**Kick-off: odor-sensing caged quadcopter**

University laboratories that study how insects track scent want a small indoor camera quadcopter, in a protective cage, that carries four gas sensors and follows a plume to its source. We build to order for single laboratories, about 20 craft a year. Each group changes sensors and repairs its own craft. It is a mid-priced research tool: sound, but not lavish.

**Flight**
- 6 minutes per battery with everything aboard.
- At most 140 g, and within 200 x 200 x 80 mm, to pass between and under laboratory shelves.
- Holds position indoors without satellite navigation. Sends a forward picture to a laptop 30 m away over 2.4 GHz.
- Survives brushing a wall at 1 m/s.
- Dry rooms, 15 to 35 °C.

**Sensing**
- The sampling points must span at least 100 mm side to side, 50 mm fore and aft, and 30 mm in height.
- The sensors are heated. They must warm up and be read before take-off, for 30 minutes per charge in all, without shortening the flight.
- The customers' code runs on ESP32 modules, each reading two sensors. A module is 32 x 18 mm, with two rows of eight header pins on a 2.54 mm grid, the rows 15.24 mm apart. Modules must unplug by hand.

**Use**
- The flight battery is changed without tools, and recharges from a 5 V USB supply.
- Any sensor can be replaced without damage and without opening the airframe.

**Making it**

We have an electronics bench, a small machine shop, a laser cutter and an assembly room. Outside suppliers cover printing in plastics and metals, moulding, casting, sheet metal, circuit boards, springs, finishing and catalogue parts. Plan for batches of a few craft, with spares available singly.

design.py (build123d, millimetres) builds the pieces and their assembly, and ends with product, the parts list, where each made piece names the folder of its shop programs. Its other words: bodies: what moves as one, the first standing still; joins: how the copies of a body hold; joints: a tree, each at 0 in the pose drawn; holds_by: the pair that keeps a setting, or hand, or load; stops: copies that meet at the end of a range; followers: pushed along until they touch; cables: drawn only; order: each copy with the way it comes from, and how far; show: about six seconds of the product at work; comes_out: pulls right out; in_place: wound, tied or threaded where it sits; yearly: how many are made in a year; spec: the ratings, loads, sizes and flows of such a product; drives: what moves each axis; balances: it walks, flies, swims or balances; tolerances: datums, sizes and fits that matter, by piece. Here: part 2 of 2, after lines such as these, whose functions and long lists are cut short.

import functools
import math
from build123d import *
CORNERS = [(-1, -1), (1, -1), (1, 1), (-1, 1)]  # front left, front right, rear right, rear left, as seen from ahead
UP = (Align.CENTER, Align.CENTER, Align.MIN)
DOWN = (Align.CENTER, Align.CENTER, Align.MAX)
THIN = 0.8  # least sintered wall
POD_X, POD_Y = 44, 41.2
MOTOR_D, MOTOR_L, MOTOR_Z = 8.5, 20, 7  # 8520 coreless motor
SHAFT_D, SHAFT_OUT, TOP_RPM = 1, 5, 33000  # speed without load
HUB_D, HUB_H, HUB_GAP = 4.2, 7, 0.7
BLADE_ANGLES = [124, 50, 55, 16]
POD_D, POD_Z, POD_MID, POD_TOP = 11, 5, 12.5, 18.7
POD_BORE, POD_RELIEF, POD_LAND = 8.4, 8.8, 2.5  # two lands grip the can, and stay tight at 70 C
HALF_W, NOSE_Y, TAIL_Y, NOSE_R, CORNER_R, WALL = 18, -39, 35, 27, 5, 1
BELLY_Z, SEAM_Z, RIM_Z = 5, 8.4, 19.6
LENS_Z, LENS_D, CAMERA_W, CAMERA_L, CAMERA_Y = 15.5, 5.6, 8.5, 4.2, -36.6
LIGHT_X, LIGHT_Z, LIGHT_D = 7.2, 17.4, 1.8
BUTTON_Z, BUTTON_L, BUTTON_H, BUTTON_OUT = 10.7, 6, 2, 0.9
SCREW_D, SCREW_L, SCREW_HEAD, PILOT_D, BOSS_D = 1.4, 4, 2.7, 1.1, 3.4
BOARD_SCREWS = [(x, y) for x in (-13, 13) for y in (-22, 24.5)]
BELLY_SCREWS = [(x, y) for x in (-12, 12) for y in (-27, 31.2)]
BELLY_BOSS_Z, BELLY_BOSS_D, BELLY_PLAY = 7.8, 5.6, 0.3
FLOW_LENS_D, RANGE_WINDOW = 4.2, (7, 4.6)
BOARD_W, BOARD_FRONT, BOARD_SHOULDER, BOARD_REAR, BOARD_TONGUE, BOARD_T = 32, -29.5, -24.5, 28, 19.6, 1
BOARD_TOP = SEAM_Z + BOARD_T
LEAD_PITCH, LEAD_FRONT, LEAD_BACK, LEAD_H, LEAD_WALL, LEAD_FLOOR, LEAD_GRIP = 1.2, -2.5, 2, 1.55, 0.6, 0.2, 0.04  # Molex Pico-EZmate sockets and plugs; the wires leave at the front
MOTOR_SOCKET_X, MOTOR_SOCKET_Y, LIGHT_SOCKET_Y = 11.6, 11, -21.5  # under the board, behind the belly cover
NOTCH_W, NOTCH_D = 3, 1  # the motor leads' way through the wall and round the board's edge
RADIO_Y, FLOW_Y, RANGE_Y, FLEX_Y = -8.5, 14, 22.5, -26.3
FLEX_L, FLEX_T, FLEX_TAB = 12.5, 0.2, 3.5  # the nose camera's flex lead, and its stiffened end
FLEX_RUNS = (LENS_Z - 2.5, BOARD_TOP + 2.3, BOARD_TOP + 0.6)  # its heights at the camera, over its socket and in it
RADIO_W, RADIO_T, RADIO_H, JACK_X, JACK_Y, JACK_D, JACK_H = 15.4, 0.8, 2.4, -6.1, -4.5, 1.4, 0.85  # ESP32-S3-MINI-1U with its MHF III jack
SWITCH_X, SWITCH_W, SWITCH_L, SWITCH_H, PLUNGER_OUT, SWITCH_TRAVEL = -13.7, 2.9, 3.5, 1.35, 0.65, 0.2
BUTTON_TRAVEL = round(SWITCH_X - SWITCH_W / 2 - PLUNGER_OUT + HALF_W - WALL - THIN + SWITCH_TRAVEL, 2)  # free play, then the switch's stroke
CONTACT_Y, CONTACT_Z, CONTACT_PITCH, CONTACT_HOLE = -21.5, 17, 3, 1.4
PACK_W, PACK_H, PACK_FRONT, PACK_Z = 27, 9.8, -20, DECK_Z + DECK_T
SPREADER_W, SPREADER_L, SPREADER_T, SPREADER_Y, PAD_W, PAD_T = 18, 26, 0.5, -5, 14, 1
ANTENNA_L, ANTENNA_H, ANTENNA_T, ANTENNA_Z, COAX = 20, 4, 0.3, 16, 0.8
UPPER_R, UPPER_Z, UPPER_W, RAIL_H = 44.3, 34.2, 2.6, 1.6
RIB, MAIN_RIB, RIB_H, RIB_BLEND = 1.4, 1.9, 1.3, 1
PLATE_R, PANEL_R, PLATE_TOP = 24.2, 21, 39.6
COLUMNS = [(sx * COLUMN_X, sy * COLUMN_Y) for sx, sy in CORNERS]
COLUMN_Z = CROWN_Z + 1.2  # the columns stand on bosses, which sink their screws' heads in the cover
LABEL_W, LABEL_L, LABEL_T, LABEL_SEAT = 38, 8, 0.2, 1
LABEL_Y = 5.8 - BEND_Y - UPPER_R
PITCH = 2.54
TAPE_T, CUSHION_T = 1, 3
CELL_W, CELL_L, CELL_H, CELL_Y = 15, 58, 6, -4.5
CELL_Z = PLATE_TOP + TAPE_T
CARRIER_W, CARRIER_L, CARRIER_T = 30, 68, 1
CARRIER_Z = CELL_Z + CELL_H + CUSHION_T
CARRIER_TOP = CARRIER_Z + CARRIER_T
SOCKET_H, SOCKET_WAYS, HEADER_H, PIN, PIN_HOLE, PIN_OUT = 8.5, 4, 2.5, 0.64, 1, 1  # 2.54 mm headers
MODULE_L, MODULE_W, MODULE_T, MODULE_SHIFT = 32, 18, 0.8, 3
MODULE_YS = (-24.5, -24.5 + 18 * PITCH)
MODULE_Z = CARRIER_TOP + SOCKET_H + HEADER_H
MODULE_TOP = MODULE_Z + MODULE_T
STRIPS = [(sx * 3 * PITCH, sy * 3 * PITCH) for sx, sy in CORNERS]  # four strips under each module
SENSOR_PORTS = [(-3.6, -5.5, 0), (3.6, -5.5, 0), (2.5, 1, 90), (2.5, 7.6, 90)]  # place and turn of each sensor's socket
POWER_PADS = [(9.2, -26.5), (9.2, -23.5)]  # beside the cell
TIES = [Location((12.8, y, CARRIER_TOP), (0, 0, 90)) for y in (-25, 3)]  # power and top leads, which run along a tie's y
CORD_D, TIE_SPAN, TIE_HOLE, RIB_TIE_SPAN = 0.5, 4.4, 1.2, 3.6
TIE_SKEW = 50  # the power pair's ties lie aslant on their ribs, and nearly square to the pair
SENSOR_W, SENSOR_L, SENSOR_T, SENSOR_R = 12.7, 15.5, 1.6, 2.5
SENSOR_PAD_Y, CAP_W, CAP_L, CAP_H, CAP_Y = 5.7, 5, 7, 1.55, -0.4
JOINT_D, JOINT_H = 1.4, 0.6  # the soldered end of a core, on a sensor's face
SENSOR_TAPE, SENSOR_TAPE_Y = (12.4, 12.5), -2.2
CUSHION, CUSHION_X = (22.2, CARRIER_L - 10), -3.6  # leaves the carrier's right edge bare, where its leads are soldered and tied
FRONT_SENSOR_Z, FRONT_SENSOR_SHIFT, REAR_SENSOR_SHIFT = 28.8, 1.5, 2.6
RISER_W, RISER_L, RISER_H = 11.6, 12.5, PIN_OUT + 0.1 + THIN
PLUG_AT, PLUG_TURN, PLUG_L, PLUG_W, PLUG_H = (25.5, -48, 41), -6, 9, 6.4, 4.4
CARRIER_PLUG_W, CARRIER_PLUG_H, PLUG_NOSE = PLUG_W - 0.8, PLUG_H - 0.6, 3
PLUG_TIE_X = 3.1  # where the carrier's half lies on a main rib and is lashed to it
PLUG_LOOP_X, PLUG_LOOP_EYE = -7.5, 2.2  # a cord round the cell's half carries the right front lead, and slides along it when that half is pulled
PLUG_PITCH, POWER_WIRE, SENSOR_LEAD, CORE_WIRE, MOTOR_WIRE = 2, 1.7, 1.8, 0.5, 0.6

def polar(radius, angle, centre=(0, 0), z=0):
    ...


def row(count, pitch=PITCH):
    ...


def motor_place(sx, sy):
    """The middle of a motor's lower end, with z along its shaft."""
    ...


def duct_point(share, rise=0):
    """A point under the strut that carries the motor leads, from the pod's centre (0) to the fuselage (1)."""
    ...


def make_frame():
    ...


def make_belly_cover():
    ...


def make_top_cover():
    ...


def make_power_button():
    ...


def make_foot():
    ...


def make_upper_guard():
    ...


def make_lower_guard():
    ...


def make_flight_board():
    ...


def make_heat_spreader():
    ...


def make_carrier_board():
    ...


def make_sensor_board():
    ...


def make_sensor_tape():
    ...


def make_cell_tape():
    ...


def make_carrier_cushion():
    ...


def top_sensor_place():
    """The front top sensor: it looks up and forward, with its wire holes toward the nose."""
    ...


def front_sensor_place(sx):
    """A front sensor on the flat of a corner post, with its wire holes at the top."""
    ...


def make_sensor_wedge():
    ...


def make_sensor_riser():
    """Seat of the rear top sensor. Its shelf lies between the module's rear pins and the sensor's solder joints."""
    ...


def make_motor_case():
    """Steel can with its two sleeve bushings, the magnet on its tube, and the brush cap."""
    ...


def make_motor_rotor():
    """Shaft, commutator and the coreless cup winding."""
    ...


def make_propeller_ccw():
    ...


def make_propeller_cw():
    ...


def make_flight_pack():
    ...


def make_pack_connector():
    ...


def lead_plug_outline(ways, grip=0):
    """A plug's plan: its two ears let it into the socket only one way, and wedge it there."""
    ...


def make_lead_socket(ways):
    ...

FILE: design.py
def make_lead_plug(ways):
    with BuildPart() as part:
        extrude(Pos(0, 0, LEAD_FLOOR) * lead_plug_outline(ways, LEAD_GRIP), amount=LEAD_H - LEAD_FLOOR)
    return part.part


def make_radio_module():
    with BuildPart() as part:
        Box(RADIO_W, RADIO_W, RADIO_T, align=UP)
        with BuildSketch(Plane.XY.offset(RADIO_T)):  # shield, cut back round the jack
            RectangleRounded(RADIO_W - 1.2, RADIO_W - 1.2, 0.4)
            with Locations((JACK_X, JACK_Y - 1)):
                Rectangle(3.6, 5.6, mode=Mode.SUBTRACT)
        extrude(amount=RADIO_H - RADIO_T)
        with Locations((JACK_X, JACK_Y, RADIO_T)):
            Box(1.7, 1.7, 0.25, align=UP)
            Cylinder(JACK_D / 2, JACK_H, align=UP)
    return part.part


def make_antenna_plug():
    """MHF III plug; the lead leaves toward -x."""
    with BuildPart() as part:
        with Locations((0, 0, 0.25)):
            Cylinder(1, 1.25, align=UP)
        with Locations((0, 0, 1)):
            Box(3, 1, 0.9, align=(Align.MAX, Align.CENTER, Align.CENTER))
        Cylinder(JACK_D / 2, JACK_H, align=UP, mode=Mode.SUBTRACT)
    return part.part


def make_nose_camera():
    with BuildPart() as part:
        Box(CAMERA_W, CAMERA_W - 0.8, CAMERA_L, align=DOWN)
        with BuildSketch(Plane.XZ):
            with BuildLine():
                Polyline((0, 1.8), (0, 0), (LENS_D / 2, 0), (LENS_D / 2, 1.8), (LENS_D / 2 - 0.3, 2.1), (2, 2.1), (1.4, 1.4))
                RadiusArc((1.4, 1.4), (0, 1.8), -3)
            make_face()
        revolve(axis=Axis.Z)
    return part.part


def make_status_light():
    with BuildPart() as part:
        Cylinder(LIGHT_D / 2, 2, align=UP)
        fillet(part.edges().sort_by(Axis.Z)[-1], 0.6)
        Box(2.8, 2.4, 1.5, align=DOWN)
    return part.part


def make_downward_camera():
    with BuildPart() as part:
        Box(6, 6, 1.6, align=DOWN)
        Cylinder(FLOW_LENS_D / 2, 3, align=DOWN)
        with Locations((0, 0, -3)):
            Cone(1.4, 0.6, 0.5, align=UP, mode=Mode.SUBTRACT)
    return part.part


def make_power_switch():
    with BuildPart() as part:
        Box(SWITCH_W, SWITCH_L, SWITCH_H, align=UP)
        with Locations((-SWITCH_W / 2, 0, SWITCH_H / 2)):
            Box(2 * (1 + SWITCH_TRAVEL), 1.8, 0.9, mode=Mode.SUBTRACT)
    return part.part


def make_switch_plunger():
    with BuildPart() as part, Locations((1 - SWITCH_W / 2, 0, SWITCH_H / 2)):
        Box(1 + PLUNGER_OUT, 1.7, 0.8, align=(Align.MAX, Align.CENTER, Align.CENTER))
    return part.part


def make_antenna():
    with BuildPart() as part:
        Box(ANTENNA_T, ANTENNA_L, ANTENNA_H)
    return part.part


def make_thermal_pad():
    with BuildPart() as part:
        Box(PAD_W, PAD_W, PAD_T, align=DOWN)
    return part.part


def make_warning_label():
    with BuildPart() as part:
        Box(LABEL_W, LABEL_L, LABEL_T, align=UP)
    return part.part


def make_screw():
    with BuildPart() as part:
        with BuildSketch(Plane.XZ):
            Polygon((0, -SCREW_L), (0.15, -SCREW_L), (SCREW_D / 2, 1.1 - SCREW_L), (SCREW_D / 2, 0), (SCREW_HEAD / 2, 0), (SCREW_HEAD / 2, 0.7), (0.95, 1.15), (0, 1.15), align=None)
        revolve(axis=Axis.Z)
        with Locations((0, 0, 1.15)):
            Box(1.4, 0.35, 1.2, mode=Mode.SUBTRACT)
            Box(0.35, 1.4, 1.2, mode=Mode.SUBTRACT)
    return part.part


def make_payload_cell():
    with BuildPart() as part:
        with BuildSketch(Plane.YZ):  # the wrapped protection circuit makes the front end slope
            Polygon((-CELL_L / 2, 0), (CELL_L / 2, 0), (CELL_L / 2, CELL_H), (7 - CELL_L / 2, CELL_H), (-CELL_L / 2, 3.5), align=None)
        extrude(amount=CELL_W / 2, both=True)
        fillet(part.edges(), 1.2)
    return part.part


def make_socket_strip():
    with BuildPart() as part:
        Box(SOCKET_WAYS * PITCH, PITCH, SOCKET_H, align=UP)
        with GridLocations(PITCH, 0, SOCKET_WAYS, 1):
            Box(PIN, 0.3, CARRIER_T + 0.8, align=DOWN)  # tails clipped short
            with Locations((0, 0, SOCKET_H)):
                Box(PIN + 0.2, PIN - 0.04, 6.5, align=DOWN, mode=Mode.SUBTRACT)  # the contact's springs close on the pin
    return part.part


def module_pins():
    return [(x + dx, y) for x, y in STRIPS for dx in row(SOCKET_WAYS)]


def make_controller_module():
    """The module's board, chips and header spacers; the USB end is toward +x."""
    with BuildPart() as part:
        with BuildSketch(), Locations((-MODULE_SHIFT, 0)):
            RectangleRounded(MODULE_L, MODULE_W, 1)
        extrude(amount=MODULE_T)
        with Locations(*STRIPS):
            Box(SOCKET_WAYS * PITCH, PITCH, HEADER_H, align=DOWN)
        with Locations((0, 0, MODULE_T)):
            with Locations((-9.5, 0)):
                Box(7, 7, 0.9, align=UP)
            with Locations((9.5, 5.2), (9.5, -5.2), (-9.5, 5.1), (-9.5, -5.1)):
                Box(2.9, 1.3, 0.8, align=UP)
        with Locations((2, 0, 0)):
            Box(4, 4, 0.9, align=DOWN)
        with Locations(*module_pins()):
            Box(PIN, PIN, 2 * HEADER_H, mode=Mode.SUBTRACT)
        with GridLocations(PITCH, 6 * PITCH, 2, 2):
            Hole(PIN_HOLE / 2)
    return part.part


def make_module_pin():
    with BuildPart() as part:
        with Locations((0, 0, PIN_OUT)):
            Box(PIN, PIN, PIN_OUT + MODULE_T + HEADER_H + 6, align=DOWN)
        Cone(0.95, 0.5, 0.9, align=UP)  # solder fillet
    return part.part


def make_module_usb_socket():
    """Micro USB B receptacle, mouth toward +x."""
    with BuildPart() as part:
        with BuildSketch(Plane.YZ) as shell:
            Polygon((-2.7, 0), (2.7, 0), (3.75, 1), (3.75, 2.5), (-3.75, 2.5), (-3.75, 1), align=None)
            fillet(shell.vertices(), 0.4)
        extrude(amount=-5.4)
        offset(amount=-0.3, openings=part.faces().sort_by(Axis.X)[-1])
        with Locations((-3.2, 0, 1.55)):
            Box(4.2, 5, 0.6)
    return part.part


def make_module_antenna():
    """Folded sheet antenna."""
    with BuildPart() as part:
        Box(3.4, 12, 2.7, align=UP)
        Box(2.8, 13, 2.4, align=UP, mode=Mode.SUBTRACT)
        with GridLocations(0, 5, 1, 2):
            Box(4, 2.4, 1.5, align=UP, mode=Mode.SUBTRACT)
    return part.part


def make_gas_sensor():
    with BuildPart() as part:
        Box(CAP_W, CAP_L, CAP_H, align=UP)
        chamfer(part.faces().sort_by(Axis.Z)[-1].edges(), 0.15)
        with Locations((0, 0, CAP_H)), GridLocations(0.9, 0.95, 3, 6):
            Hole(0.22, 0.6)
    return part.part


def make_tie(span, depth, height=SENSOR_LEAD, eye=0):
    """Cord or twist tie that passes under a board or rib of that depth, and is knotted or twisted over the leads or the plug on it. An eye at its side takes one more lead."""
    half, top, bottom = span / 2, height + CORD_D / 2, -depth - CORD_D / 2 - 0.02
    side = [(half + eye, SENSOR_LEAD), (half + eye, bottom)] if eye else [(half, bottom)]
    with BuildPart() as part:
        with BuildLine(Plane.XZ) as path:
            FilletPolyline((0.3, top), (half, top), *side, (-half, bottom), (-half, top), (-0.3, top), radius=0.4)
        with BuildSketch(Plane.YZ.offset(0.3)), Locations((0, top)):
            Circle(CORD_D / 2)
        sweep(path=Wire(path.edges()))
        with Locations((0, 0, top + 0.15)):  # knot
            Cylinder(0.45, 1, rotation=(0, 90, 0))
    return part.part


def make_cell_plug():
    """The half on the cell's lead; it is the receptacle for the nose of the carrier's half."""
    with BuildPart() as part:
        Box(PLUG_L, PLUG_W, PLUG_H, align=(Align.MAX, Align.CENTER, Align.CENTER))
        chamfer(part.edges().filter_by(Axis.X), 0.5)
        with Locations((-PLUG_L / 2, 0, PLUG_H / 2)):  # key
            Box(3, 1.2, 0.8)
        Box(2 * PLUG_NOSE, PLUG_W - 2.2, PLUG_H - 2, align=(Align.CENTER, Align.CENTER, Align.CENTER), mode=Mode.SUBTRACT)
        with Locations(Plane.YZ), GridLocations(PLUG_PITCH, 0, 2, 1):
            Cylinder(POWER_WIRE / 2, 2 * PLUG_L, mode=Mode.SUBTRACT)
    return part.part


def make_carrier_plug():
    with BuildPart() as part:
        Box(PLUG_L, CARRIER_PLUG_W, CARRIER_PLUG_H, align=(Align.MIN, Align.CENTER, Align.CENTER))
        chamfer(part.edges().filter_by(Axis.X), 0.4)
        Box(PLUG_NOSE, PLUG_W - 2.2 + LEAD_GRIP, PLUG_H - 2, align=(Align.MAX, Align.CENTER, Align.CENTER))
        with Locations(Plane.YZ), GridLocations(PLUG_PITCH, 0, 2, 1):
            Cylinder(POWER_WIRE / 2, 2 * PLUG_L, mode=Mode.SUBTRACT)
    return part.part


MOTORS = [motor_place(*corner) for corner in CORNERS]
PROPELLERS = [motor * Pos(0, 0, MOTOR_L + HUB_GAP) * Rot(0, 0, angle) for motor, angle in zip(MOTORS, BLADE_ANGLES)]
MODULES = [Pos(0, y, MODULE_Z) * Rot(0, 0, turn) for y, turn in zip(MODULE_YS, (0, 180))]
SENSORS = [front_sensor_place(-1), front_sensor_place(1), top_sensor_place(), Pos(0, MODULE_YS[1] + REAR_SENSOR_SHIFT, MODULE_TOP + RISER_H + TAPE_T)]
PLUG = Location(PLUG_AT, (0, 0, PLUG_TURN))
MOTOR_SOCKETS = [Pos(sx * MOTOR_SOCKET_X, sy * MOTOR_SOCKET_Y, SEAM_Z) * Rot(0, 0, sx * 90) * Rot(0, 180, 0) for sx, sy in CORNERS]
LIGHT_SOCKET = Pos(LIGHT_X, LIGHT_SOCKET_Y, SEAM_Z) * Rot(0, 180, 0)
SENSOR_SOCKETS = [Location((x, y, CARRIER_TOP), (0, 0, turn)) for x, y, turn in SENSOR_PORTS]
JACK = Pos(JACK_X, RADIO_Y + JACK_Y, BOARD_TOP + RADIO_T)
RIB_CROSSINGS = [(61.7, -68.2, 37.45, 133, 88), (56.4, -57.2, 38.15, 240, 151),
                 (31.2, -53.6, 38.6, 116, 181)]  # where the right front lead is tied to the top of a rib, and the headings of rib and lead
RIB_CROSSINGS += [(-x, y, z, 180 - rib, 180 - heading) for x, y, z, rib, heading in RIB_CROSSINGS]  # the left one mirrors it
RIB_TIES = [Location((x, y, z), (0, 0, (rib + heading) / 2 - 90)) for x, y, z, rib, heading in RIB_CROSSINGS]
POWER_CROSSINGS = [(62.1, -47.4, 38.2, 60, 14), (60.4, -35, 38.35, 119, 168), (32.7, -28.9, 39.15, 243, 168)]  # the same for the power pair, which is drawn taut from rib to rib
POWER_TIES = [Location((x, y, z), (0, 0, rib + math.copysign(TIE_SKEW, heading - rib) - 90)) for x, y, z, rib, heading in POWER_CROSSINGS]
PLUG_TIE, PLUG_LOOP = [PLUG * Location((x, 0, -height / 2), (0, 0, -90)) for x, height in ((PLUG_TIE_X, CARRIER_PLUG_H), (PLUG_LOOP_X, PLUG_H))]

if __name__ == "__main__":
    motor_case, motor_rotor, foot, screw = make_motor_case(), make_motor_rotor(), make_foot(), make_screw()
    propeller_ccw, propeller_cw = make_propeller_ccw(), make_propeller_cw()
    socket_strip, module, module_pin = make_socket_strip(), make_controller_module(), make_module_pin()
    usb_socket, module_antenna = make_module_usb_socket(), make_module_antenna()
    lead_tie, rib_tie = make_tie(TIE_SPAN, CARRIER_T), make_tie(RIB_TIE_SPAN, RIB_H + 0.1)
    power_tie = make_tie(TIE_SPAN, RIB_H + 0.1, POWER_WIRE)
    plug_tie, plug_loop = make_tie(CARRIER_PLUG_W + CORD_D, RIB_H + 0.25, CARRIER_PLUG_H), make_tie(PLUG_W + CORD_D, 0, PLUG_H, PLUG_LOOP_EYE)
    small_socket, small_plug, sensor_socket, sensor_plug = make_lead_socket(2), make_lead_plug(2), make_lead_socket(3), make_lead_plug(3)
    sensor_board, gas_sensor, sensor_tape = make_sensor_board(), make_gas_sensor(), make_sensor_tape()
    assembly = Compound(children=[
        Location() * make_frame(),  # Frame-1
        Location() * make_belly_cover(),  # Belly cover-1
        Location() * make_top_cover(),  # Top cover-1
        *[Pos(sx * POD_X, sy * POD_Y, 0) * foot for sx, sy in CORNERS],  # Foot
        *[place * motor_case for place in MOTORS],  # Motor
        *[place * motor_rotor for place in MOTORS],  # Motor rotor
        *[place * propeller_ccw for place in PROPELLERS[0::2]],  # Propeller CCW
        *[place * propeller_cw for place in PROPELLERS[1::2]],  # Propeller CW
        Pos(0, 0, SEAM_Z) * make_flight_board(),  # Flight board-1
        Pos(0, CONTACT_Y, BOARD_TOP) * make_pack_connector(),  # Pack connector-1
        Pos(0, RADIO_Y, BOARD_TOP) * make_radio_module(),  # Radio module-1
        *[place * small_socket for place in (*MOTOR_SOCKETS, LIGHT_SOCKET)],  # Lead socket
        *[place * small_plug for place in (*MOTOR_SOCKETS, LIGHT_SOCKET)],  # Lead plug
        Pos(0, FLOW_Y, SEAM_Z) * make_downward_camera(),  # Downward camera-1
        Pos(SWITCH_X, 0, BOARD_TOP) * make_power_switch(),  # Power switch-1
        Pos(SWITCH_X, 0, BOARD_TOP) * make_switch_plunger(),  # Switch plunger-1
        Pos(WALL - HALF_W, 0, BUTTON_Z) * make_power_button(),  # Power button-1
        Pos(0, RADIO_Y, SEAM_Z) * make_thermal_pad(),  # Thermal pad-1
        Pos(0, SPREADER_Y, SEAM_Z - PAD_T - SPREADER_T) * make_heat_spreader(),  # Heat spreader-1
        *[Pos(x, y, SEAM_Z) * Rot(180, 0, 0) * screw for x, y in BOARD_SCREWS],  # Screw
        *[Pos(x, y, BELLY_BOSS_Z - THIN) * Rot(180, 0, 0) * screw for x, y in BELLY_SCREWS],  # Screw
        *[Pos(x, y, COLUMN_Z - WALL) * Rot(180, 0, 0) * screw for x, y in COLUMNS],  # Screw
        *[Pos(x, y, CARRIER_TOP) * screw for x, y in COLUMNS],  # Screw
        Pos(0, CAMERA_Y, LENS_Z) * Rot(90, 0, 0) * make_nose_camera(),  # Nose camera-1
        Pos(LIGHT_X, CAMERA_Y + 0.6, LIGHT_Z) * Rot(90, 0, 0) * make_status_light(),  # Status light-1
        Pos(WALL + ANTENNA_T / 2 - HALF_W, 0, ANTENNA_Z) * make_antenna(),  # Antenna-1
        JACK * make_antenna_plug(),  # Antenna plug-1
        Pos(0, 0, PACK_Z) * make_flight_pack(),  # Flight battery-1
        Location() * make_lower_guard(),  # Lower guard-1
        Location() * make_upper_guard(),  # Upper guard-1
        Pos(0, LABEL_Y, UPPER_Z + LABEL_SEAT / 2) * make_warning_label(),  # Warning label-1
        Pos(0, 0, PLATE_TOP) * make_cell_tape(),  # Cell tape-1
        Pos(0, CELL_Y, CELL_Z) * make_payload_cell(),  # Payload cell-1
        Pos(CUSHION_X, 0, CELL_Z + CELL_H) * make_carrier_cushion(),  # Carrier cushion-1
        Pos(0, 0, CARRIER_Z) * make_carrier_board(),  # Carrier board-1
        *[Pos(x, module_y + y, CARRIER_TOP) * socket_strip for module_y in MODULE_YS for x, y in STRIPS],  # Socket strip
        *[place * sensor_socket for place in SENSOR_SOCKETS],  # Sensor socket
        *[place * sensor_plug for place in SENSOR_SOCKETS],  # Sensor plug
        *[place * lead_tie for place in TIES],  # Lead tie
        *[place * rib_tie for place in RIB_TIES],  # Rib tie
        *[place * module for place in MODULES],  # Controller module
        *[place * Pos(x, y, MODULE_T) * module_pin for place in MODULES for x, y in module_pins()],  # Module pin
        *[place * Pos(MODULE_L / 2 - MODULE_SHIFT + 0.6, 0, MODULE_T) * usb_socket for place in MODULES],  # Module USB socket
        *[place * Pos(2.4 - MODULE_L / 2 - MODULE_SHIFT, 0, MODULE_T) * module_antenna for place in MODULES],  # Module antenna
        Pos(0, MODULE_YS[0] - MODULE_W / 2, MODULE_TOP) * make_sensor_wedge(),  # Sensor wedge-1
        Pos(0, MODULE_YS[1], MODULE_TOP) * make_sensor_riser(),  # Sensor riser-1
        *[place * Pos(0, SENSOR_TAPE_Y, -TAPE_T) * sensor_tape for place in SENSORS],  # Sensor tape
        *[place * sensor_board for place in SENSORS],  # Sensor board
        *[place * Pos(0, CAP_Y, SENSOR_T) * gas_sensor for place in SENSORS],  # Gas sensor
        PLUG * make_cell_plug(),  # Cell plug-1
        PLUG * make_carrier_plug(),  # Carrier plug-1
        PLUG_TIE * plug_tie,  # Plug tie-1
        PLUG_LOOP * plug_loop,  # Plug loop-1
        *[place * power_tie for place in POWER_TIES],  # Power tie
    ])


def lead(diameter, finish, *points):
    """A cable on the frame that runs smoothly through the points."""
    points = [Vector(point) for point in points]
    steps = [(b - a).normalized() for a, b in zip(points, points[1:])]
    ways = [steps[0], *[(a + b).normalized() for a, b in zip(steps, steps[1:])], steps[-1]]
    listed = lambda vector: [round(value, 2) for value in vector]
    return {"d": diameter, "finish": finish, "through": [["frame", listed(point), listed(way)] for point, way in zip(points, ways)]}


def on(place, x, y, z):
    return (place * Pos(x, y, z)).position


def plug_wire(socket, ways, pin, out=0):
    """Where the wire of a pin (from 0) leaves its plug, or a point further out."""
    return on(socket, row(ways, LEAD_PITCH)[pin], LEAD_FRONT - out, (LEAD_H + LEAD_FLOOR) / 2)


def motor_lead(k, pole):
    """From the brush cap along the groove under the arm, and round the flight board's edge to the motor's plug."""
    (sx, sy), rise = CORNERS[k], 0.45 + 0.62 * pole
    end = plug_wire(MOTOR_SOCKETS[k], 2, pole)
    cap, y = on(motor_place(1, 1), -0.9 * pole, -pole, 0), abs(end.Y)
    way = [cap, Vector(POD_X - 1.9, POD_Y - 2.13, POD_Z + 0.7 + 0.62 * pole), *[duct_point(share, rise) for share in (0.17, 0.25, 0.82)], duct_point(0.92, rise - 0.45),
           Vector(HALF_W - 0.2, (y + 12.2) / 2, BOARD_TOP + 0.3 + 0.55 * pole), Vector(BOARD_W / 2 + 0.3, y, SEAM_Z + 0.1), Vector(BOARD_W / 2 - NOTCH_D, y, end.Z + 0.1)]
    colours = ("white", "black") if sx == sy else ("red", "blue")
    return lead(MOTOR_WIRE, colours[pole] + " plastic", *[(sx * p.X, sy * p.Y, p.Z) for p in way], end)


def camera_flex():
    """From the nose camera into its socket. The fold over the socket is the slack that lets its stiffened end be drawn back and plugged in."""
    (top, middle, low), start, end = FLEX_RUNS, CAMERA_Y + CAMERA_L, FLEX_Y - 1
    tab = end - FLEX_TAB
    fold = (FLEX_L - FLEX_TAB - math.pi * (top - low) / 2 + start + tab) / 2
    bends = [polar((upper - lower) / 2, 90 + way * angle, (y, (upper + lower) / 2)) for y, upper, lower, way in ((fold, top, middle, -1), (tab, middle, low, 1)) for angle in range(0, 181, 30)]
    return lead(FLEX_T, "#b8741a plastic", (0, start, top), *[(0, point.X, point.Y) for point in bends], (0, end, low))


def light_lead(pin):
    """From the status light down round the flight board's front edge to its plug."""
    end = plug_wire(LIGHT_SOCKET, 2, pin)
    way = [(CAMERA_Y + 2.1, LIGHT_Z), (CAMERA_Y + 4.2, LIGHT_Z - 0.8), (BOARD_FRONT - 2, LENS_Z - 1), (BOARD_FRONT - 1.8, BOARD_TOP), (BOARD_FRONT - 1.2, SEAM_Z - 0.3), (BOARD_FRONT + 0.3, end.Z)]
    return lead(CORE_WIRE, ("black plastic", "green plastic")[pin], *[(end.X, y, z) for y, z in way], end)


def tied(tie, side, diameter, *stations):
    """Points of a lead that lies on the carrier, on one side under a tie."""
    return [on(TIES[tie], side * (diameter + 0.02) / 2, y, diameter / 2 + 0.02) for y in stations]


def over_rib(k, crossings=RIB_CROSSINGS, diameter=SENSOR_LEAD, reach=2):
    """Points of a lead where it lies on a rib, under its tie."""
    x, y, z, _, heading = crossings[k]
    return [polar(run, heading, (x, y), z + diameter / 2 + 0.05) for run in (-reach, reach)]


def sensor_harness(k, *way):
    """A grey three-core lead along the way. Its cores are soldered through the sensor's holes, and crimped into a plug at the carrier."""
    place, socket, cores = SENSORS[k], SENSOR_SOCKETS[k], []
    for pin, (x, colour) in enumerate(zip(row(4)[1:], ("white", "black", "red"))):
        cores.append(lead(CORE_WIRE, colour + " plastic", way[0], on(place, x, SENSOR_PAD_Y + 1.6, -0.65), on(place, x, SENSOR_PAD_Y, -0.1)))
        cores.append(lead(JOINT_D, "tin", on(place, x, SENSOR_PAD_Y, SENSOR_T), on(place, x, SENSOR_PAD_Y, SENSOR_T + JOINT_H)))
        cores.append(lead(CORE_WIRE, colour + " plastic", way[-1], plug_wire(socket, 3, pin, 1.2), plug_wire(socket, 3, pin)))
    return [lead(SENSOR_LEAD, "#55585b plastic", *way), *cores]


def power_lead(pole):
    """The red (0) or black (1) wire from the payload cell through the mated plug, out across the lattice, and back, twisted, to the carrier."""
    side, finish, (x, y) = 1 - 2 * pole, ("#c0282d plastic", "black plastic")[pole], POWER_PADS[pole]
    front, z = CELL_Y - CELL_L / 2, CELL_Z + 1.8
    way = [(-6 + 2 * pole, front, z), (-5.1 + 1.7 * pole, front - 4 + 0.7 * pole, z), (-1 + 1.1 * pole, -43 + 1.4 * pole, z + 0.3), (6.3 + 0.5 * pole, -46.6 + 1.7 * pole, z + 0.2),
           *[on(PLUG, share * PLUG_L, -side * PLUG_PITCH / 2, 0) for share in (-1.2, -1, 1, 1.2)]]
    out, back, home = [over_rib(k, POWER_CROSSINGS, POWER_WIRE, reach=1) for k in range(3)]
    turn = [(65.7, -45.3, 39), (67, -41.4, 39), (65.1, -37.1, 39.1)]
    run = [back[1] + (home[0] - back[1]) * k / 6 for k in range(1, 6)]
    rise = [(28.3, -27.9, 41.3), (25.1, -27.2, 44.2), (21.9, -26.5, 47.3), (18.7, -25.7, 50.2)]
    pair = [*out, *turn, *back, *run, *home, *rise]
    twists = [0] * len([*out, *turn, *back]) + [40, 110, 180, 250, 320, 360, 360, 380, 425, 475, 520]
    for before, spot, after, twist in zip([way[-1], *pair], pair, [*pair[1:], TIES[0].position], twists):
        along = (Vector(after) - Vector(before)).normalized()
        across = along.cross(Vector(0, 0, 1)).normalized()
        way.append(Vector(spot) + (across * math.cos(math.radians(twist)) + across.cross(along) * math.sin(math.radians(twist))) * 0.9 * side)
    wire = lead(POWER_WIRE, finish, *way, *tied(0, -side, POWER_WIRE, -2.5, 0, 1.5), (x, y, CARRIER_TOP + 0.8))
    wire["through"][5][0] = "plug"  # its crimp in the cell's half
    return wire


def numbered(name, count, first=1):
    return [f"{name}-{k}" for k in range(first, first + count)]


ROTORS = ["front left rotor", "front right rotor", "rear right rotor", "rear left rotor"]
LEAD_SOCKETS, LEAD_PLUGS, SCREWS = numbered("Lead socket", 5), numbered("Lead plug", 5), numbered("Screw", 16)
GUARD_TIES = ["Plug tie-1", *numbered("Power tie", len(POWER_TIES)), *numbered("Rib tie", len(RIB_TIES))]
PROPELLER_COPIES = ["Propeller CCW-1", "Propeller CW-1", "Propeller CCW-2", "Propeller CW-2"]
ABOVE, BELOW = [0, 0, 1], [0, 0, -1]
MOTOR_UNIT = "coreless brushed DC motor 8520, 3.7 V, 33,000 rpm, 3 A peak, 8.5 x 20 mm, 1 mm shaft"
PROPELLER_UNIT = "moulded and balanced two-blade nylon propeller 3 x 1.7 inch for a 1 mm shaft"
MODULE_UNIT = "ESP32 controller module 32 x 18 mm with headers, micro USB and 3D antenna, 3.7 V"
SWITCH_UNIT = "side-push tactile switch EVQP7A, 12 V 50 mA"
PLUG_UNIT = "two-pin wire-to-wire connector pair, 2.0 mm pitch, 2 A"
FRAME_GREY, GUARD_GREY, FOAM_GREY = "#414847 plastic", "#565a58 plastic", "#66696e foam"
axis_of = lambda place: list(on(place, 0, 0, 1) - place.position)

product = {
    "name": "Odor-sensing caged quadcopter",
    "yearly": 20,  # an estimate, for a laboratory's research craft
    "pieces": {
        "Frame": {"folder": "frame", "material": "PA12", "finish": FRAME_GREY},
        "Belly cover": {"folder": "belly_cover", "material": "PA12", "finish": FRAME_GREY},
        "Top cover": {"folder": "top_cover", "material": "PA12", "finish": "#1a171c paint"},
        "Power button": {"folder": "power_button", "material": "PA12", "finish": FRAME_GREY},
        "Foot": {"folder": "foot", "material": "rubber EPDM", "finish": "#33393d rubber"},
        "Lower guard": {"folder": "lower_guard", "material": "PA12", "finish": GUARD_GREY},
        "Upper guard": {"folder": "upper_guard", "material": "PA12", "finish": GUARD_GREY},
        "Flight board": {"folder": "flight_board", "material": "FR4", "finish": "green plastic"},
        "Heat spreader": {"folder": "heat_spreader", "material": "aluminium 5052-H32", "finish": "aluminium"},
        "Carrier board": {"folder": "carrier_board", "material": "FR4", "finish": "#96562a plastic"},
        "Sensor board": {"folder": "sensor_board", "material": "FR4", "finish": "#1d4c78 plastic"},
        "Sensor wedge": {"folder": "sensor_wedge", "material": "PA12", "finish": GUARD_GREY},
        "Sensor riser": {"folder": "sensor_riser", "material": "PA12", "finish": GUARD_GREY},
        # The tapes are double-sided acrylic foam, on primed nylon; the cushion sticks only to the carrier
        "Sensor tape": {"folder": "sensor_tape", "material": "foam", "finish": FOAM_GREY},
        "Cell tape": {"folder": "cell_tape", "material": "foam", "finish": FOAM_GREY},
        "Carrier cushion": {"folder": "carrier_cushion", "material": "foam", "finish": "#c9c6c0 foam"},
        "Motor": {"bought": MOTOR_UNIT, "material": "steel", "finish": "nickel", "grams": 4.2},
        "Motor rotor": {"bought": MOTOR_UNIT, "material": "steel", "finish": "steel", "grams": 0.9},
        "Propeller CCW": {"bought": PROPELLER_UNIT + ", counterclockwise", "material": "PA6", "finish": "#3b4048 plastic", "grams": 0.5},
        "Propeller CW": {"bought": PROPELLER_UNIT + ", clockwise, marked", "material": "PA6", "finish": "#3b4048 plastic", "grams": 0.5},
        "Flight battery": {"bought": "lithium-polymer flight battery 3.8 V 1.1 Ah, 15 C, cased, with protection and thermistor", "material": "PC", "finish": "#2b2e30 plastic", "grams": 25},
        "Pack connector": {"bought": "battery blade connector, 3-way, 3 mm pitch, 15 A", "material": "PA6", "finish": "black plastic", "grams": 0.5},
        "Radio module": {"bought": "ESP32-S3-MINI-1U-N4R2 processor and radio module with MHF III jack, 3.3 V", "material": "FR4", "finish": "nickel", "grams": 1},
        "Lead socket": {"bought": "Molex Pico-EZmate socket 78171, 2-way, 3 A", "material": "PA6", "finish": "black plastic", "grams": 0.03},
        "Lead plug": {"bought": "Molex Pico-EZmate crimp plug 78172, 2-way, 3 A", "material": "PA6", "finish": "#efece4 plastic", "grams": 0.02},

        "Sensor socket": {"bought": "Molex Pico-EZmate socket 78171, 3-way, 2.5 A", "material": "PA6", "finish": "black plastic", "grams": 0.04},
        "Sensor plug": {"bought": "Molex Pico-EZmate crimp plug 78172, 3-way, 2.5 A", "material": "PA6", "finish": "black plastic", "grams": 0.03},
        "Nose camera": {"bought": f"OV5640 5 megapixel camera module 8.5 mm, fixed focus, with 24-way DVP flex lead of {FLEX_L} mm, 2.8 V and 1.5 V", "material": "PC", "finish": "#0d0f12 plastic", "grams": 0.6},
        "Downward camera": {"bought": "optical flow camera module 6 x 6 mm with lens, SPI, 3.3 V", "material": "PC", "finish": "black plastic", "grams": 0.2},
        "Status light": {"bought": "LED 1.8 mm green, 2 V 10 mA, wired", "material": "acrylic", "finish": "#6f7d76 plastic", "grams": 0.05},
        "Power switch": {"bought": SWITCH_UNIT, "material": "PA6", "finish": "steel", "grams": 0.04},
        "Switch plunger": {"bought": SWITCH_UNIT, "material": "PA6", "finish": "black plastic", "grams": 0.01},
        "Antenna": {"bought": "2.4 GHz self-adhesive flex antenna 20 x 4 mm on a 0.8 mm coaxial lead", "material": "PET", "finish": "black plastic", "grams": 0.2},
        "Antenna plug": {"bought": "MHF III coaxial plug, crimped on the antenna's lead", "material": "brass", "finish": "gold", "grams": 0.02},
        "Thermal pad": {"bought": "self-adhesive acrylic thermal pad 14 x 14 x 1 mm", "material": "acrylic", "finish": "#8c96a0 plastic", "grams": 0.4},
        "Screw": {"bought": "TAPPING 1.4x4"},
        "Payload cell": {"bought": "lithium-polymer cell 3.7 V 0.38 Ah with protection and thermistor, wired", "material": "PET", "finish": "#6d3a80 plastic", "grams": 10.3},  # a wrapped foil pouch; its thermistor acts on its own protection circuit, so it has two leads
        "Socket strip": {"bought": "socket strip 1 x 4, 2.54 mm pitch, 8.5 mm high, 3 A", "material": "PBT-GF30", "finish": "#141414 plastic", "grams": 0.3},
        "Warning label": {"bought": f"printed self-adhesive polyester label {LABEL_W} x {LABEL_L} mm, \"Hands off until the blades stand still\"", "material": "PET", "finish": "#e8b820 plastic", "grams": 0.08},
        "Lead tie": {"bought": "plastic-coated soft steel twist tie 0.5 mm", "material": "steel", "finish": "black plastic", "grams": 0.03},  # opens by hand
        **{name: {"bought": "waxed nylon lacing cord 0.5 mm", "material": "PA6", "finish": finish, "grams": 0.01}
           for name, finish in (("Rib tie", GUARD_GREY), ("Power tie", "black plastic"), ("Plug tie", "#efece4 plastic"), ("Plug loop", "#efece4 plastic"))},
        "Controller module": {"bought": MODULE_UNIT, "material": "FR4", "finish": "#1c1f1d plastic", "grams": 1.7},
        "Module pin": {"bought": MODULE_UNIT, "material": "brass", "finish": "tin", "grams": 0.04},
        "Module USB socket": {"bought": MODULE_UNIT, "material": "steel", "finish": "nickel", "grams": 0.25},
        "Module antenna": {"bought": MODULE_UNIT, "material": "brass", "finish": "nickel", "grams": 0.15},
        "Gas sensor": {"bought": "MiCS-5524 metal-oxide gas sensor 5 x 7 mm, 2.4 V 76 mW", "material": "stainless steel", "finish": "#d4d2d0 paint", "grams": 0.12},
        "Cell plug": {"bought": PLUG_UNIT, "material": "PA6", "finish": "#efece4 plastic", "grams": 0.3},
        "Carrier plug": {"bought": PLUG_UNIT, "material": "PA6", "finish": "#efece4 plastic", "grams": 0.3},
    },
    "bodies": {"frame": ["Frame-1"], **{name: [f"Motor rotor-{k + 1}", PROPELLER_COPIES[k]] for k, name in enumerate(ROTORS)}, "button": ["Power button-1"], "plunger": ["Switch plunger-1"],
               "plug": ["Cell plug-1", "Plug loop-1"]},
    "joins": [
        *[[motor, "Frame-1", "press"] for motor in numbered("Motor", 4)],
        *[[foot, "Frame-1", "press"] for foot in numbered("Foot", 4)],
        *[[propeller, f"Motor rotor-{k + 1}", "press"] for k, propeller in enumerate(PROPELLER_COPIES)],
        *[[copy, "Frame-1", "snap"] for copy in ("Top cover-1", "Lower guard-1", "Flight battery-1")],  # the cover and the pack let go over ramps; the guard when its clips are spread by their wings
        ["Upper guard-1", "Lower guard-1", "snap"],  # sixteen claws, each let go by a push through its window
        *[[copy, "Frame-1", "glue"] for copy in ("Nose camera-1", "Status light-1", "Antenna-1")],  # the antenna sticks by its own adhesive
        *[[copy, "Flight board-1", "solder"] for copy in ("Pack connector-1", "Radio module-1", "Downward camera-1", "Power switch-1", *LEAD_SOCKETS)],
        # Plugs are held by their spring contacts, and unplug by hand
        *[[plug, socket, "press"] for plug, socket in zip(LEAD_PLUGS, LEAD_SOCKETS)], ["Antenna plug-1", "Radio module-1", "press"],
        *[join for k in range(1, 5) for join in ([f"Sensor socket-{k}", "Carrier board-1", "solder"], [f"Sensor plug-{k}", f"Sensor socket-{k}", "press"])],
        # Pads, tapes and the cushion stick by their own adhesive, and are peeled off for a change; the cell's tape lets go when it is stretched
        ["Thermal pad-1", "Flight board-1", "glue"], ["Heat spreader-1", "Thermal pad-1", "glue"],
        ["Warning label-1", "Upper guard-1", "glue"], ["Cell tape-1", "Upper guard-1", "glue"], ["Payload cell-1", "Cell tape-1", "glue"], ["Carrier board-1", "Carrier cushion-1", "glue"],
        *[[strip, "Carrier board-1", "solder"] for strip in numbered("Socket strip", 8)],
        *[[tie, "Carrier board-1", "tie"] for tie in numbered("Lead tie", 2)],
        *[[tie, "Upper guard-1", "tie"] for tie in GUARD_TIES], ["Plug tie-1", "Carrier plug-1", "tie"], ["Plug loop-1", "Cell plug-1", "tie"],
        *[[pin, f"Socket strip-{(k // SOCKET_WAYS + 2 * (k >= 16)) % 4 + 1 + 4 * (k >= 16)}", "press"] for k, pin in enumerate(numbered("Module pin", 32))],  # spring contacts, which unplug by hand
        *[[f"Gas sensor-{k}", f"Sensor board-{k}", "solder"] for k in range(1, 5)],
        *[[f"Sensor tape-{k}", other, "glue"] for k in (1, 2) for other in ("Upper guard-1", f"Sensor board-{k}")],
        ["Sensor wedge-1", "Controller module-1", "glue"], ["Sensor tape-3", "Sensor wedge-1", "glue"], ["Sensor board-3", "Sensor tape-3", "glue"],
        ["Sensor riser-1", "Controller module-2", "glue"], ["Sensor tape-4", "Sensor riser-1", "glue"], ["Sensor board-4", "Sensor tape-4", "glue"],
    ],
    "joints": [
        *[{"name": name, "type": "hinge", "on": "frame", "moves": name, "at": list(on(place, 0, 0, MOTOR_L)), "axis": axis_of(place)} for name, place in zip(ROTORS, MOTORS)],
        # The switch's own spring returns the button as far as its free play
        {"name": "button", "type": "slide", "on": "frame", "moves": "button", "at": [-HALF_W, 0, BUTTON_Z], "axis": [1, 0, 0], "range": [0, BUTTON_TRAVEL], "holds_by": "hand"},
        {"name": "plunger", "type": "slide", "on": "frame", "moves": "plunger", "at": [SWITCH_X, 0, BOARD_TOP + SWITCH_H / 2], "axis": [1, 0, 0], "range": [0, SWITCH_TRAVEL]},
        # The cell's half is pulled off the lashed half to switch the payload off; the tight nose and the spring contacts keep it on
        {"name": "plug", "type": "slide", "on": "frame", "moves": "plug", "at": list(PLUG_AT), "axis": list(polar(-1, PLUG_TURN)), "range": [0, PLUG_NOSE], "comes_out": True,
         "holds_by": ["Cell plug-1", "Carrier plug-1"]},
    ],
    "followers": [{"joint": "plunger", "between": ["Switch plunger-1", "Power button-1"], "toward": -1}],
    "stops": [{"joint": "button", "at": 0, "between": ["Power button-1", "Frame-1"]}, {"joint": "button", "at": BUTTON_TRAVEL, "between": ["Power button-1", "Switch plunger-1"]}],
    # Direct drives of 1.07 mN m/A and 0.5 ohm with leads and switch. A rotor gives 45 g of lift at 19,000 rpm, 2.7 mN m and 2.7 A, on 3.5 V; its peak is 3 mN m at 3 A.
    # With a tenth lost to guard and arms it hovers at 16,000 rpm, 1.9 mN m and 2 A, and lift is 1.4 times the weight on a pack of 3.8 V.
    # The speed is the motor's without load, and isn't reached together with the peak torque
    "drives": [{"joint": name, "by": [f"Motor-{k + 1}", f"Motor rotor-{k + 1}"], "rated": 0.002, "peak": 0.003, "speed": TOP_RPM * 6, "brake": False} for k, name in enumerate(ROTORS)],
    "balances": True,  # it flies
    # Flight rail: flight battery, 3.8 V, 12.6 A at most, through the pack connector to the flight board; 11.3 A at full throttle, when it sags to 3.5 V.
    #   Motors 1 to 4, 3 A each at most: a low-side MOSFET, a flyback diode and a shunt each, by two 0.6 mm leads in the arm's groove and a plug under the board.
    #   The processor reads each shunt, holds its motor to 3 A, and stops all four if one is blocked.
    # Logic rail: step-down converter on the flight board, 3.3 V, 0.55 A. It drops 0.03 V at least, so a spent pack at full throttle (3.2 V) leaves the processor 3.17 V.
    #   The power button, which carries under 0.1 mA, turns it on and off by a latch of its own, whatever the processor does, and a reset leaves it on.
    #   Without this rail the motors' gates are pulled low, so a press cuts the drives.
    #   Downward camera: SPI, soldered on. Range, inertial and pressure sensors: I2C, on the board.
    #   Status light: one output, by two leads and a plug. Antenna: by a coaxial lead, plugged on the radio module.
    # Camera rails: regulators on the logic rail, 2.8 V 0.04 A and 1.5 V 0.1 A. Nose camera: 8-bit DVP, clock and I2C, by its flex lead.
    # Charger: micro USB, 5 V, 0.5 A; the pack's thermistor stops it outside 2 to 45 C.
    # Payload rail: payload cell, 3.7 V, 0.5 A, through the white plug and a fuse to the carrier and both controller modules.
    # Heater rail: step-up converter on the carrier, 5 V, 0.14 A.
    #   Gas sensors 1 to 4: supply, ground and signal by a grey lead and a plug each, through a divider to a controller module's analogue input: 0.24 to 1.5 V in clean air, 2.5 V at most.
    "cables": [
        *[motor_lead(k, pole) for k in range(4) for pole in (0, 1)],
        camera_flex(),
        light_lead(0), light_lead(1),
        lead(COAX, "black plastic", (-16.3, 2 - ANTENNA_L / 2, ANTENNA_Z), (-16, -11, ANTENNA_Z - 1.2), on(JACK, -8.4, 0.3, 3), on(JACK, -6, 0, 1.6), on(JACK, -4, 0, 1), on(JACK, -3, 0, 1)),
        *sensor_harness(0, (-55, -86.5, 38.6), (-60.5, -78, 38.8), *over_rib(3), *over_rib(4), (-50.5, -55.2, 39.3), *over_rib(5), (-25, -52.2, 40.3),
                        (-13.4, -44.1, 46.3), (-1.8, -36, 52.4), (-1, -31.5, 52.8), (-1, -27, 52.5), (-1, -18, 51.6), (-1.6, -13, 51.6)),
        *sensor_harness(1, (56.5, -86, 38.6), (60.5, -78, 38.8), *over_rib(0), *over_rib(1), (50.5, -55.2, 39.3), *over_rib(2), on(PLUG_LOOP, (PLUG_W + PLUG_LOOP_EYE) / 2, 0, SENSOR_LEAD / 2),
                        (12.5, -50.1, 39.9), (7, -45.8, 40.5), (3.6, -41.2, 42.5), (1.8, -37.9, 47.2), (1.1, -35.4, 50.8), (1.1, -32, 52.2), (1, -26.5, 52), (1, -18, 51.6), (1.6, -13, 51.6)),
        *sensor_harness(2, (0, -45.5, 59.5), (3.5, -46.5, 57.6), (10, -41.5, 56.2), (16, -33, 55.4),
                        (19.5, -19, 54.2), (21, -4.5, 52.8), (17.8, 0.6, 52), *tied(1, -1, SENSOR_LEAD, 0, 1.5, 3)),
        *sensor_harness(3, (1, 34.5, 63.9), (5, 37, 61), (13, 36, 57), (20.5, 29, 54.5), (22, 19.5, 53.5), (21.2, 10.7, 52.8), (17.8, 5.4, 52), *tied(1, 1, SENSOR_LEAD, 0, 1.5, 3)),
        power_lead(0), power_lead(1),
    ],
    # Motors, light, antenna and sensors come with their leads, and are plugged in once the boards are screwed down. A motor's plug goes ahead of it through the pod.
    # The power lead is soldered and tied to the carrier while that is still loose, away from the cell.
    # On the lattice the plug is lashed first, and each span is drawn taut before its tie is knotted.
    "order": [
        {"put": ["Frame-1"]},
        *[{"put": [f"Motor-{k + 1}", f"Motor rotor-{k + 1}"], "from": axis_of(place), "travel": 16} for k, place in enumerate(MOTORS)],
        {"put": ["Nose camera-1"], "path": [[0, 3, 0], [0, 0, 14]]},
        {"put": ["Status light-1"], "path": [[0, 3, 0], [0, 0, 10]]},
        {"put": ["Antenna-1"], "from": ABOVE, "travel": 10},
        {"put": ["Power button-1"], "path": [[2.5, 0, 0], [0, 0, -12]]},
        {"group": "flight electronics", "steps": [
            {"put": ["Flight board-1"]},
            {"put": ["Pack connector-1", "Radio module-1"], "from": ABOVE, "travel": 8},
            {"put": ["Power switch-1", "Switch plunger-1"], "from": ABOVE, "travel": 8},
            {"put": ["Downward camera-1", "Thermal pad-1", *LEAD_SOCKETS], "from": BELOW, "travel": 8},
            {"put": ["Heat spreader-1"], "from": BELOW, "travel": 8}]},
        {"put": ["@flight electronics"], "from": BELOW, "travel": 25},
        {"put": SCREWS[:4], "from": BELOW, "travel": 12},
        {"put": LEAD_PLUGS, "from": BELOW, "travel": 8},
        {"put": ["Antenna plug-1"], "from": ABOVE, "travel": 12},
        {"put": ["Belly cover-1"], "from": BELOW, "travel": 12},
        {"put": SCREWS[4:8], "from": BELOW, "travel": 12},
        {"put": numbered("Foot", 4), "from": BELOW, "travel": 8},
        {"put": ["Lower guard-1"], "from": BELOW, "travel": 40},
        *[{"put": [copy], "from": axis_of(place), "travel": 12} for copy, place in zip(PROPELLER_COPIES, MOTORS)],
        {"group": "lid", "steps": [
            {"put": ["Upper guard-1"]},
            {"put": ["Warning label-1"], "from": ABOVE, "travel": 10},
            {"put": ["Top cover-1"], "from": BELOW, "travel": 10},
            {"put": SCREWS[8:12], "from": BELOW, "travel": 15}]},
        {"put": ["@lid"], "from": ABOVE, "travel": 25},
        {"put": ["Cell tape-1"], "from": ABOVE, "travel": 12},
        {"put": ["Payload cell-1"], "from": ABOVE, "travel": 12},
        {"group": "carrier", "steps": [
            {"put": ["Carrier board-1"]},
            {"put": [*numbered("Sensor socket", 4), *numbered("Socket strip", 8)], "from": ABOVE, "travel": 8},
            {"put": ["Cell plug-1", "Carrier plug-1"], "from": ABOVE, "travel": 10},
            {"put": ["Lead tie-1"], "in_place": "tied"},
            {"put": ["Carrier cushion-1"], "from": BELOW, "travel": 10},
            *[{"put": [f"Controller module-{k}", f"Module USB socket-{k}", f"Module antenna-{k}", *numbered("Module pin", 16, 16 * k - 15)], "from": ABOVE, "travel": 12} for k in (1, 2)]]},
        {"put": ["@carrier"], "from": ABOVE, "travel": 15},
        {"put": SCREWS[12:], "from": ABOVE, "travel": 20},
        {"put": ["Sensor wedge-1", "Sensor riser-1"], "from": ABOVE, "travel": 10},
        *[{"put": [f"Sensor tape-{k}"], "from": axis_of(place), "travel": 10} for k, place in enumerate(SENSORS, 1)],
        *[step for k, place in enumerate(SENSORS, 1) for step in (
            {"group": f"sensor {k}", "steps": [{"put": [f"Sensor board-{k}"]}, {"put": [f"Gas sensor-{k}"], "from": axis_of(place), "travel": 5}]},
            {"put": [f"@sensor {k}"], "from": axis_of(place), "travel": 10})],
        {"put": numbered("Sensor plug", 4), "from": ABOVE, "travel": 15},
        {"put": ["Lead tie-2", *GUARD_TIES, "Plug loop-1"], "in_place": "tied"},
        {"put": ["Flight battery-1"], "from": [0, 1, 0], "travel": 110},
    ],
    "show": [
        {"move": {"button": BUTTON_TRAVEL}, "seconds": 0.4},
        {"move": {"button": 0}, "light": True, "seconds": 0.3},
        *[{"move": {name: way * 360 * turns for name, way, turns in zip(ROTORS, (1, -1, 1, -1), total)}, "seconds": seconds, "steady": True}
          for total, seconds in (((1, 1, 1, 1), 1), ((5, 5, 5, 5), 1.5), ((8, 8, 10, 10), 1.5), ((13, 11, 15, 13), 1.5))],
    ],
    "tolerances": {"Frame": {"features": [{"at": list(on(place, 0, 0, POD_LAND / 2)), "d": POD_BORE, "size": "H9"} for place in MOTORS]}},
    "spec": {"grams": 121, "size": [180, 189, None], "volts": 3.8, "watts": 28, "run_hours": 0.1},
}
